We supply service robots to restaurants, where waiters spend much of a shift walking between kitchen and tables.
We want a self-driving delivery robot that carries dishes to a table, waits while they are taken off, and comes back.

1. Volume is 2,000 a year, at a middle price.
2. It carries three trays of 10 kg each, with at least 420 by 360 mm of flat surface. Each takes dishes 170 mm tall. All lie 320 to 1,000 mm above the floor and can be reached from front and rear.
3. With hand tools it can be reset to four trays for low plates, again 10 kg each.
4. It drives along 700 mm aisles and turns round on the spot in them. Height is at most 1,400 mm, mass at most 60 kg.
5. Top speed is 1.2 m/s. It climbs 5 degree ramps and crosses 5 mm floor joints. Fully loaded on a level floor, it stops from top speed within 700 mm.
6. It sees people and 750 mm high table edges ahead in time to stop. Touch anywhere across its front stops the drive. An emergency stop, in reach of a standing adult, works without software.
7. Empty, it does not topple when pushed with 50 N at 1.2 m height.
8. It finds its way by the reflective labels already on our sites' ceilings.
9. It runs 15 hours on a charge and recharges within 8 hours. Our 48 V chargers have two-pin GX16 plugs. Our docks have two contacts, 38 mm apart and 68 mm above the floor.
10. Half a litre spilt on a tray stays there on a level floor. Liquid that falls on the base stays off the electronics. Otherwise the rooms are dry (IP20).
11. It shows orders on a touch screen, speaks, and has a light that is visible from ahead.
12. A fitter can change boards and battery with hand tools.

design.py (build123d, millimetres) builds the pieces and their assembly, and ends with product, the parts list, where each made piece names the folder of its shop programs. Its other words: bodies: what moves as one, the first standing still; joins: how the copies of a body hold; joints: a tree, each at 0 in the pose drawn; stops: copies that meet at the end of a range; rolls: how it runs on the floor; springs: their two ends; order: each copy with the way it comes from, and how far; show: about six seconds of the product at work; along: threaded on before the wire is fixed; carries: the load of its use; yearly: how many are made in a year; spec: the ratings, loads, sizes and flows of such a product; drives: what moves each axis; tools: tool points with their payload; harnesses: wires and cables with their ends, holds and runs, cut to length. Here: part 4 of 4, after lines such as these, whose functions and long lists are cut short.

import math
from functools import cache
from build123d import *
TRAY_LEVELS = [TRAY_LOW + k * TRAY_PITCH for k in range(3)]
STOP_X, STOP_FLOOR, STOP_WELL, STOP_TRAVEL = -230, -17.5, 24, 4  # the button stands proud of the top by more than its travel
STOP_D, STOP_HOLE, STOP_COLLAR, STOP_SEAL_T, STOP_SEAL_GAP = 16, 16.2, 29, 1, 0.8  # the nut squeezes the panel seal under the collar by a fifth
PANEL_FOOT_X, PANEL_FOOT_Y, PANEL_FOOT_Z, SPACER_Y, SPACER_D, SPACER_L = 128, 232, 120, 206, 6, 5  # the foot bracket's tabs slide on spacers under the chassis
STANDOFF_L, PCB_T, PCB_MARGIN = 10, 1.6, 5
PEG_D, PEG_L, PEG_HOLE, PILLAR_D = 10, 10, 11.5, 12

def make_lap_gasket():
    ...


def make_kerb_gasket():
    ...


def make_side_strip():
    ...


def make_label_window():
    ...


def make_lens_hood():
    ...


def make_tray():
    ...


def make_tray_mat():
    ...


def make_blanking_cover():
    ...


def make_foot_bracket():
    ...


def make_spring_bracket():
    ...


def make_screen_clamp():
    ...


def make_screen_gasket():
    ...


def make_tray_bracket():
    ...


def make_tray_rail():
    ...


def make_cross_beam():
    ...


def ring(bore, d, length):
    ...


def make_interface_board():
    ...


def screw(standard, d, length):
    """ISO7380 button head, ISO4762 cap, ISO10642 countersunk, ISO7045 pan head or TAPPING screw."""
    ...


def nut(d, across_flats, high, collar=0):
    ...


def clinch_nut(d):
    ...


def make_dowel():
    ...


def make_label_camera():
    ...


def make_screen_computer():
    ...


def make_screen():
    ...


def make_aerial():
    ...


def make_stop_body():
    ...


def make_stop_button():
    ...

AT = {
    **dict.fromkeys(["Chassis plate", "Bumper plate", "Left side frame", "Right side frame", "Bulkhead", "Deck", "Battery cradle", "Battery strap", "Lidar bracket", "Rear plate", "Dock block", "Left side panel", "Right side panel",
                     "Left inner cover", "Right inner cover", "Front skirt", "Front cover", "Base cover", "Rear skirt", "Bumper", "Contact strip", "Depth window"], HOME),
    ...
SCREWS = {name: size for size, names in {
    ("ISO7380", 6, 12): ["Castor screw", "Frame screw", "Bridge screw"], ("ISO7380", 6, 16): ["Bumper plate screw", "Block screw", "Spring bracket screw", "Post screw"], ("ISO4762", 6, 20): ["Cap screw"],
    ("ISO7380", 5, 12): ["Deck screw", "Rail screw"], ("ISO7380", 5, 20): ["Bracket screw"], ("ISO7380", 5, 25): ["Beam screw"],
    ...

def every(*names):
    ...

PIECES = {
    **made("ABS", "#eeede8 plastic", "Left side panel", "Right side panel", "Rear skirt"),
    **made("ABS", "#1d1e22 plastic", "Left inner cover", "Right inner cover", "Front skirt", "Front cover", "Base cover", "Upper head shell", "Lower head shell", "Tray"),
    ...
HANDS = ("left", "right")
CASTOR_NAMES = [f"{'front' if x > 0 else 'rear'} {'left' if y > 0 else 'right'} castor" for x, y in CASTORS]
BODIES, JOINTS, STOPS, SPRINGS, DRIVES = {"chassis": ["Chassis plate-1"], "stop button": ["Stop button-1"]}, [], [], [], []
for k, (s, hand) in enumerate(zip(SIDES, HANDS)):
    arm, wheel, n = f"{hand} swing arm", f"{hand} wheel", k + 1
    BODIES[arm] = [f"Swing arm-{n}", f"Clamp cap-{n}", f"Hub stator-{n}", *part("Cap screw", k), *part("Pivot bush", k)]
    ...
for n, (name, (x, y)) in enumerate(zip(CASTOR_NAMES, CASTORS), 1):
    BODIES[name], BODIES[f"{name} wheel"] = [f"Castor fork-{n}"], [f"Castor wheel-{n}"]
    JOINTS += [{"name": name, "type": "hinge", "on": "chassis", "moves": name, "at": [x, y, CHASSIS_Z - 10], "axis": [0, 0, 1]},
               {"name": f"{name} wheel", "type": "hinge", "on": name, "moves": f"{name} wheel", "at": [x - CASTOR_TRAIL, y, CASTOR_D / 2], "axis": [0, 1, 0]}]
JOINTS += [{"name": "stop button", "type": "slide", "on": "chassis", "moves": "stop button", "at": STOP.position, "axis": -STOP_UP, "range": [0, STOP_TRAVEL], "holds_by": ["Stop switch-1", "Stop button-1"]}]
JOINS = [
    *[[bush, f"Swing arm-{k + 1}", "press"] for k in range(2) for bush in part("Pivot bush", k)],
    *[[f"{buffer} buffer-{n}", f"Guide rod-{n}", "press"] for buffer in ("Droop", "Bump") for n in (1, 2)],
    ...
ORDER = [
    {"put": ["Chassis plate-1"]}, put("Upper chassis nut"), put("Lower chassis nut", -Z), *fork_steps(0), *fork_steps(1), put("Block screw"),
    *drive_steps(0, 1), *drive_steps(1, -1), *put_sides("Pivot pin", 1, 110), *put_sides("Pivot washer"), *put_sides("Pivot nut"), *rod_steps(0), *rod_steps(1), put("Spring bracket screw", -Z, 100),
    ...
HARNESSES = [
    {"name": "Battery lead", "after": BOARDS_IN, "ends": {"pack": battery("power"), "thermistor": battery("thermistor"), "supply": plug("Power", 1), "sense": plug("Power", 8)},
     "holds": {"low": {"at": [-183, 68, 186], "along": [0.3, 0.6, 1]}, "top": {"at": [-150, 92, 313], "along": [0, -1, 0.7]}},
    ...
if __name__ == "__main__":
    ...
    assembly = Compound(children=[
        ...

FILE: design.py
        *[place * screw(*SCREWS["Front skirt screw"]) for place in AT["Front skirt screw"]],  # Front skirt screw
        *[place * screw(*SCREWS["Bumper plate screw"]) for place in AT["Bumper plate screw"]],  # Bumper plate screw
        *[place * screw(*SCREWS["Front cover screw"]) for place in AT["Front cover screw"]],  # Front cover screw
        *[place * ring(4.3, SPACER_D, SPACER_L) for place in AT["Panel spacer"]],  # Panel spacer
        *[place * screw(*SCREWS["Panel foot screw"]) for place in AT["Panel foot screw"]],  # Panel foot screw
        *[place * screw(*SCREWS["Panel screw"]) for place in AT["Panel screw"]],  # Panel screw
        *[place * screw(*SCREWS["Bridge screw"]) for place in AT["Bridge screw"]],  # Bridge screw
        *[place * clinch_nut(4) for place in AT["Bridge nut"]],  # Bridge nut
        *[place * screw(*SCREWS["Chin screw"]) for place in AT["Chin screw"]],  # Chin screw
        *[place * screw(*SCREWS["Head screw"]) for place in AT["Head screw"]],  # Head screw
        *[place * ring(3, 4.2, STANDOFF_L) for place in AT["Head standoff"]],  # Head standoff
        *[place * screw(*SCREWS["Head board screw"]) for place in AT["Head board screw"]],  # Head board screw
        AT["Interface board"][0] * make_interface_board(),  # Interface board-1
        AT["Screen computer"][0] * make_screen_computer(),  # Screen computer-1

        AT["Aerial"][0] * make_aerial(),  # Aerial-1
        AT["Label camera"][0] * make_label_camera(),  # Label camera-1
        *[place * screw(*SCREWS["Label camera screw"]) for place in AT["Label camera screw"]],  # Label camera screw
        *[place * screw(*SCREWS["Label foot screw"]) for place in AT["Label foot screw"]],  # Label foot screw
        AT["Label window"][0] * make_label_window(),  # Label window-1
        AT["Touch screen"][0] * make_screen(),  # Touch screen-1
        AT["Screen gasket"][0] * make_screen_gasket(),  # Screen gasket-1
        AT["Screen clamp"][0] * make_screen_clamp(),  # Screen clamp-1
        *[place * screw(*SCREWS["Screen screw"]) for place in AT["Screen screw"]],  # Screen screw
        AT["Stop switch"][0] * make_stop_body(),  # Stop switch-1
        AT["Stop button"][0] * make_stop_button(),  # Stop button-1
        AT["Stop seal"][0] * ring(STOP_D, STOP_COLLAR - 3, STOP_SEAL_T),  # Stop seal-1
        AT["Stop nut"][0] * nut(STOP_D, 20, 4),  # Stop nut-1
        *[place * make_tray() for place in AT["Tray"]],  # Tray
        *[place * make_tray_mat() for place in AT["Tray mat"]],  # Tray mat
        *[place * screw(*SCREWS["Tray screw"]) for place in AT["Tray screw"]],  # Tray screw
        *[place * make_tray_bracket() for place in AT["Tray bracket"]],  # Tray bracket
        *[place * ring(5.3, PEG_D, PEG_L) for place in AT["Bracket peg"]],  # Bracket peg
        *[place * screw(*SCREWS["Bracket screw"]) for place in AT["Bracket screw"]],  # Bracket screw
        *[place * make_tray_rail() for place in AT["Tray rail"]],  # Tray rail
        *[place * make_cross_beam() for place in AT["Cross beam"]],  # Cross beam
        *[place * screw(*SCREWS["Beam screw"]) for place in AT["Beam screw"]],  # Beam screw
        *[place * screw(*SCREWS["Rail screw"]) for place in AT["Rail screw"]],  # Rail screw
        *[place * make_blanking_cover() for place in AT["Blanking cover"]],  # Blanking cover
        *[place * ring(10.5, 20, 2) for place in AT["Pivot washer"]],  # Pivot washer
        *[place * nut(10, 16, 8.4, 3) for place in AT["Pivot nut"]],  # Pivot nut
        *[place * make_dowel() for place in AT["Block dowel"]],  # Block dowel
        *[place * make_spring_bracket() for place in AT["Spring bracket"]],  # Spring bracket
        *[place * screw(*SCREWS["Spring bracket screw"]) for place in AT["Spring bracket screw"]],  # Spring bracket screw
        *[place * screw(*SCREWS["Cradle screw"]) for place in AT["Cradle screw"]],  # Cradle screw
        *[place * clinch_nut(5) for place in AT["Bulkhead nut"]],  # Bulkhead nut
        *[place * clinch_nut(6) for place in AT["Lower post nut"]],  # Lower post nut
        *[place * clinch_nut(6) for place in AT["Upper post nut"]],  # Upper post nut
        *[place * make_foot_bracket() for place in AT["Foot bracket"]],  # Foot bracket
        *[place * screw(*SCREWS["Spacer screw"]) for place in AT["Spacer screw"]],  # Spacer screw
        *[place * make_side_strip() for place in AT["Side strip"]],  # Side strip
        AT["Lap gasket"][0] * make_lap_gasket(),  # Lap gasket-1
        *[place * make_kerb_gasket() for place in AT["Kerb gasket"]],  # Kerb gasket
        AT["Lens hood"][0] * make_lens_hood(),  # Lens hood-1
    ])

product = {
    "name": "Keenon DINERBOT T6 restaurant delivery robot",
    "yearly": 2000,
    "pieces": PIECES, "bodies": BODIES, "joins": JOINS, "joints": JOINTS, "stops": STOPS, "springs": SPRINGS, "drives": DRIVES, "order": ORDER, "harnesses": HARNESSES,
    "rolls": {"along": [1, 0, 0], "wheels": [[f"{hand} wheel", f"Tyre-{n}"] for n, hand in enumerate(HANDS, 1)] + [[f"{name} wheel", f"Castor wheel-{n}"] for n, name in enumerate(CASTOR_NAMES, 1)]},
    "tools": [{"on": tray, "at": [0, 0, z], "payload_kg": 10} for tray, z in zip(every("Tray"), TRAY_LEVELS)],
    "carries": [{"on": [tray], "newtons": 100} for tray in every("Tray")],
    "show": [{"light": True, "seconds": 0.3}, {"move": {"roll": 450}, "seconds": 1.2}, {"move": {"roll": 550, "left swing arm": 4, "right swing arm": 4}, "seconds": 0.3, "steady": True},
             {"move": {"roll": 650, "left swing arm": 0, "right swing arm": 0}, "seconds": 0.3, "steady": True}, {"move": {"roll": 1000}, "seconds": 1},
             {"move": {"roll": 950, **dict.fromkeys(CASTOR_NAMES, 180)}, "seconds": 0.9}, {"move": {"roll": 0}, "seconds": 2}, {"move": {"stop button": STOP_TRAVEL}, "seconds": 0.3}],
    "spec": {"size": [519, 531, 1256], "grams": 52000, "volts": 48, "watts": 38, "ip": 20, "run_hours": 15},
}
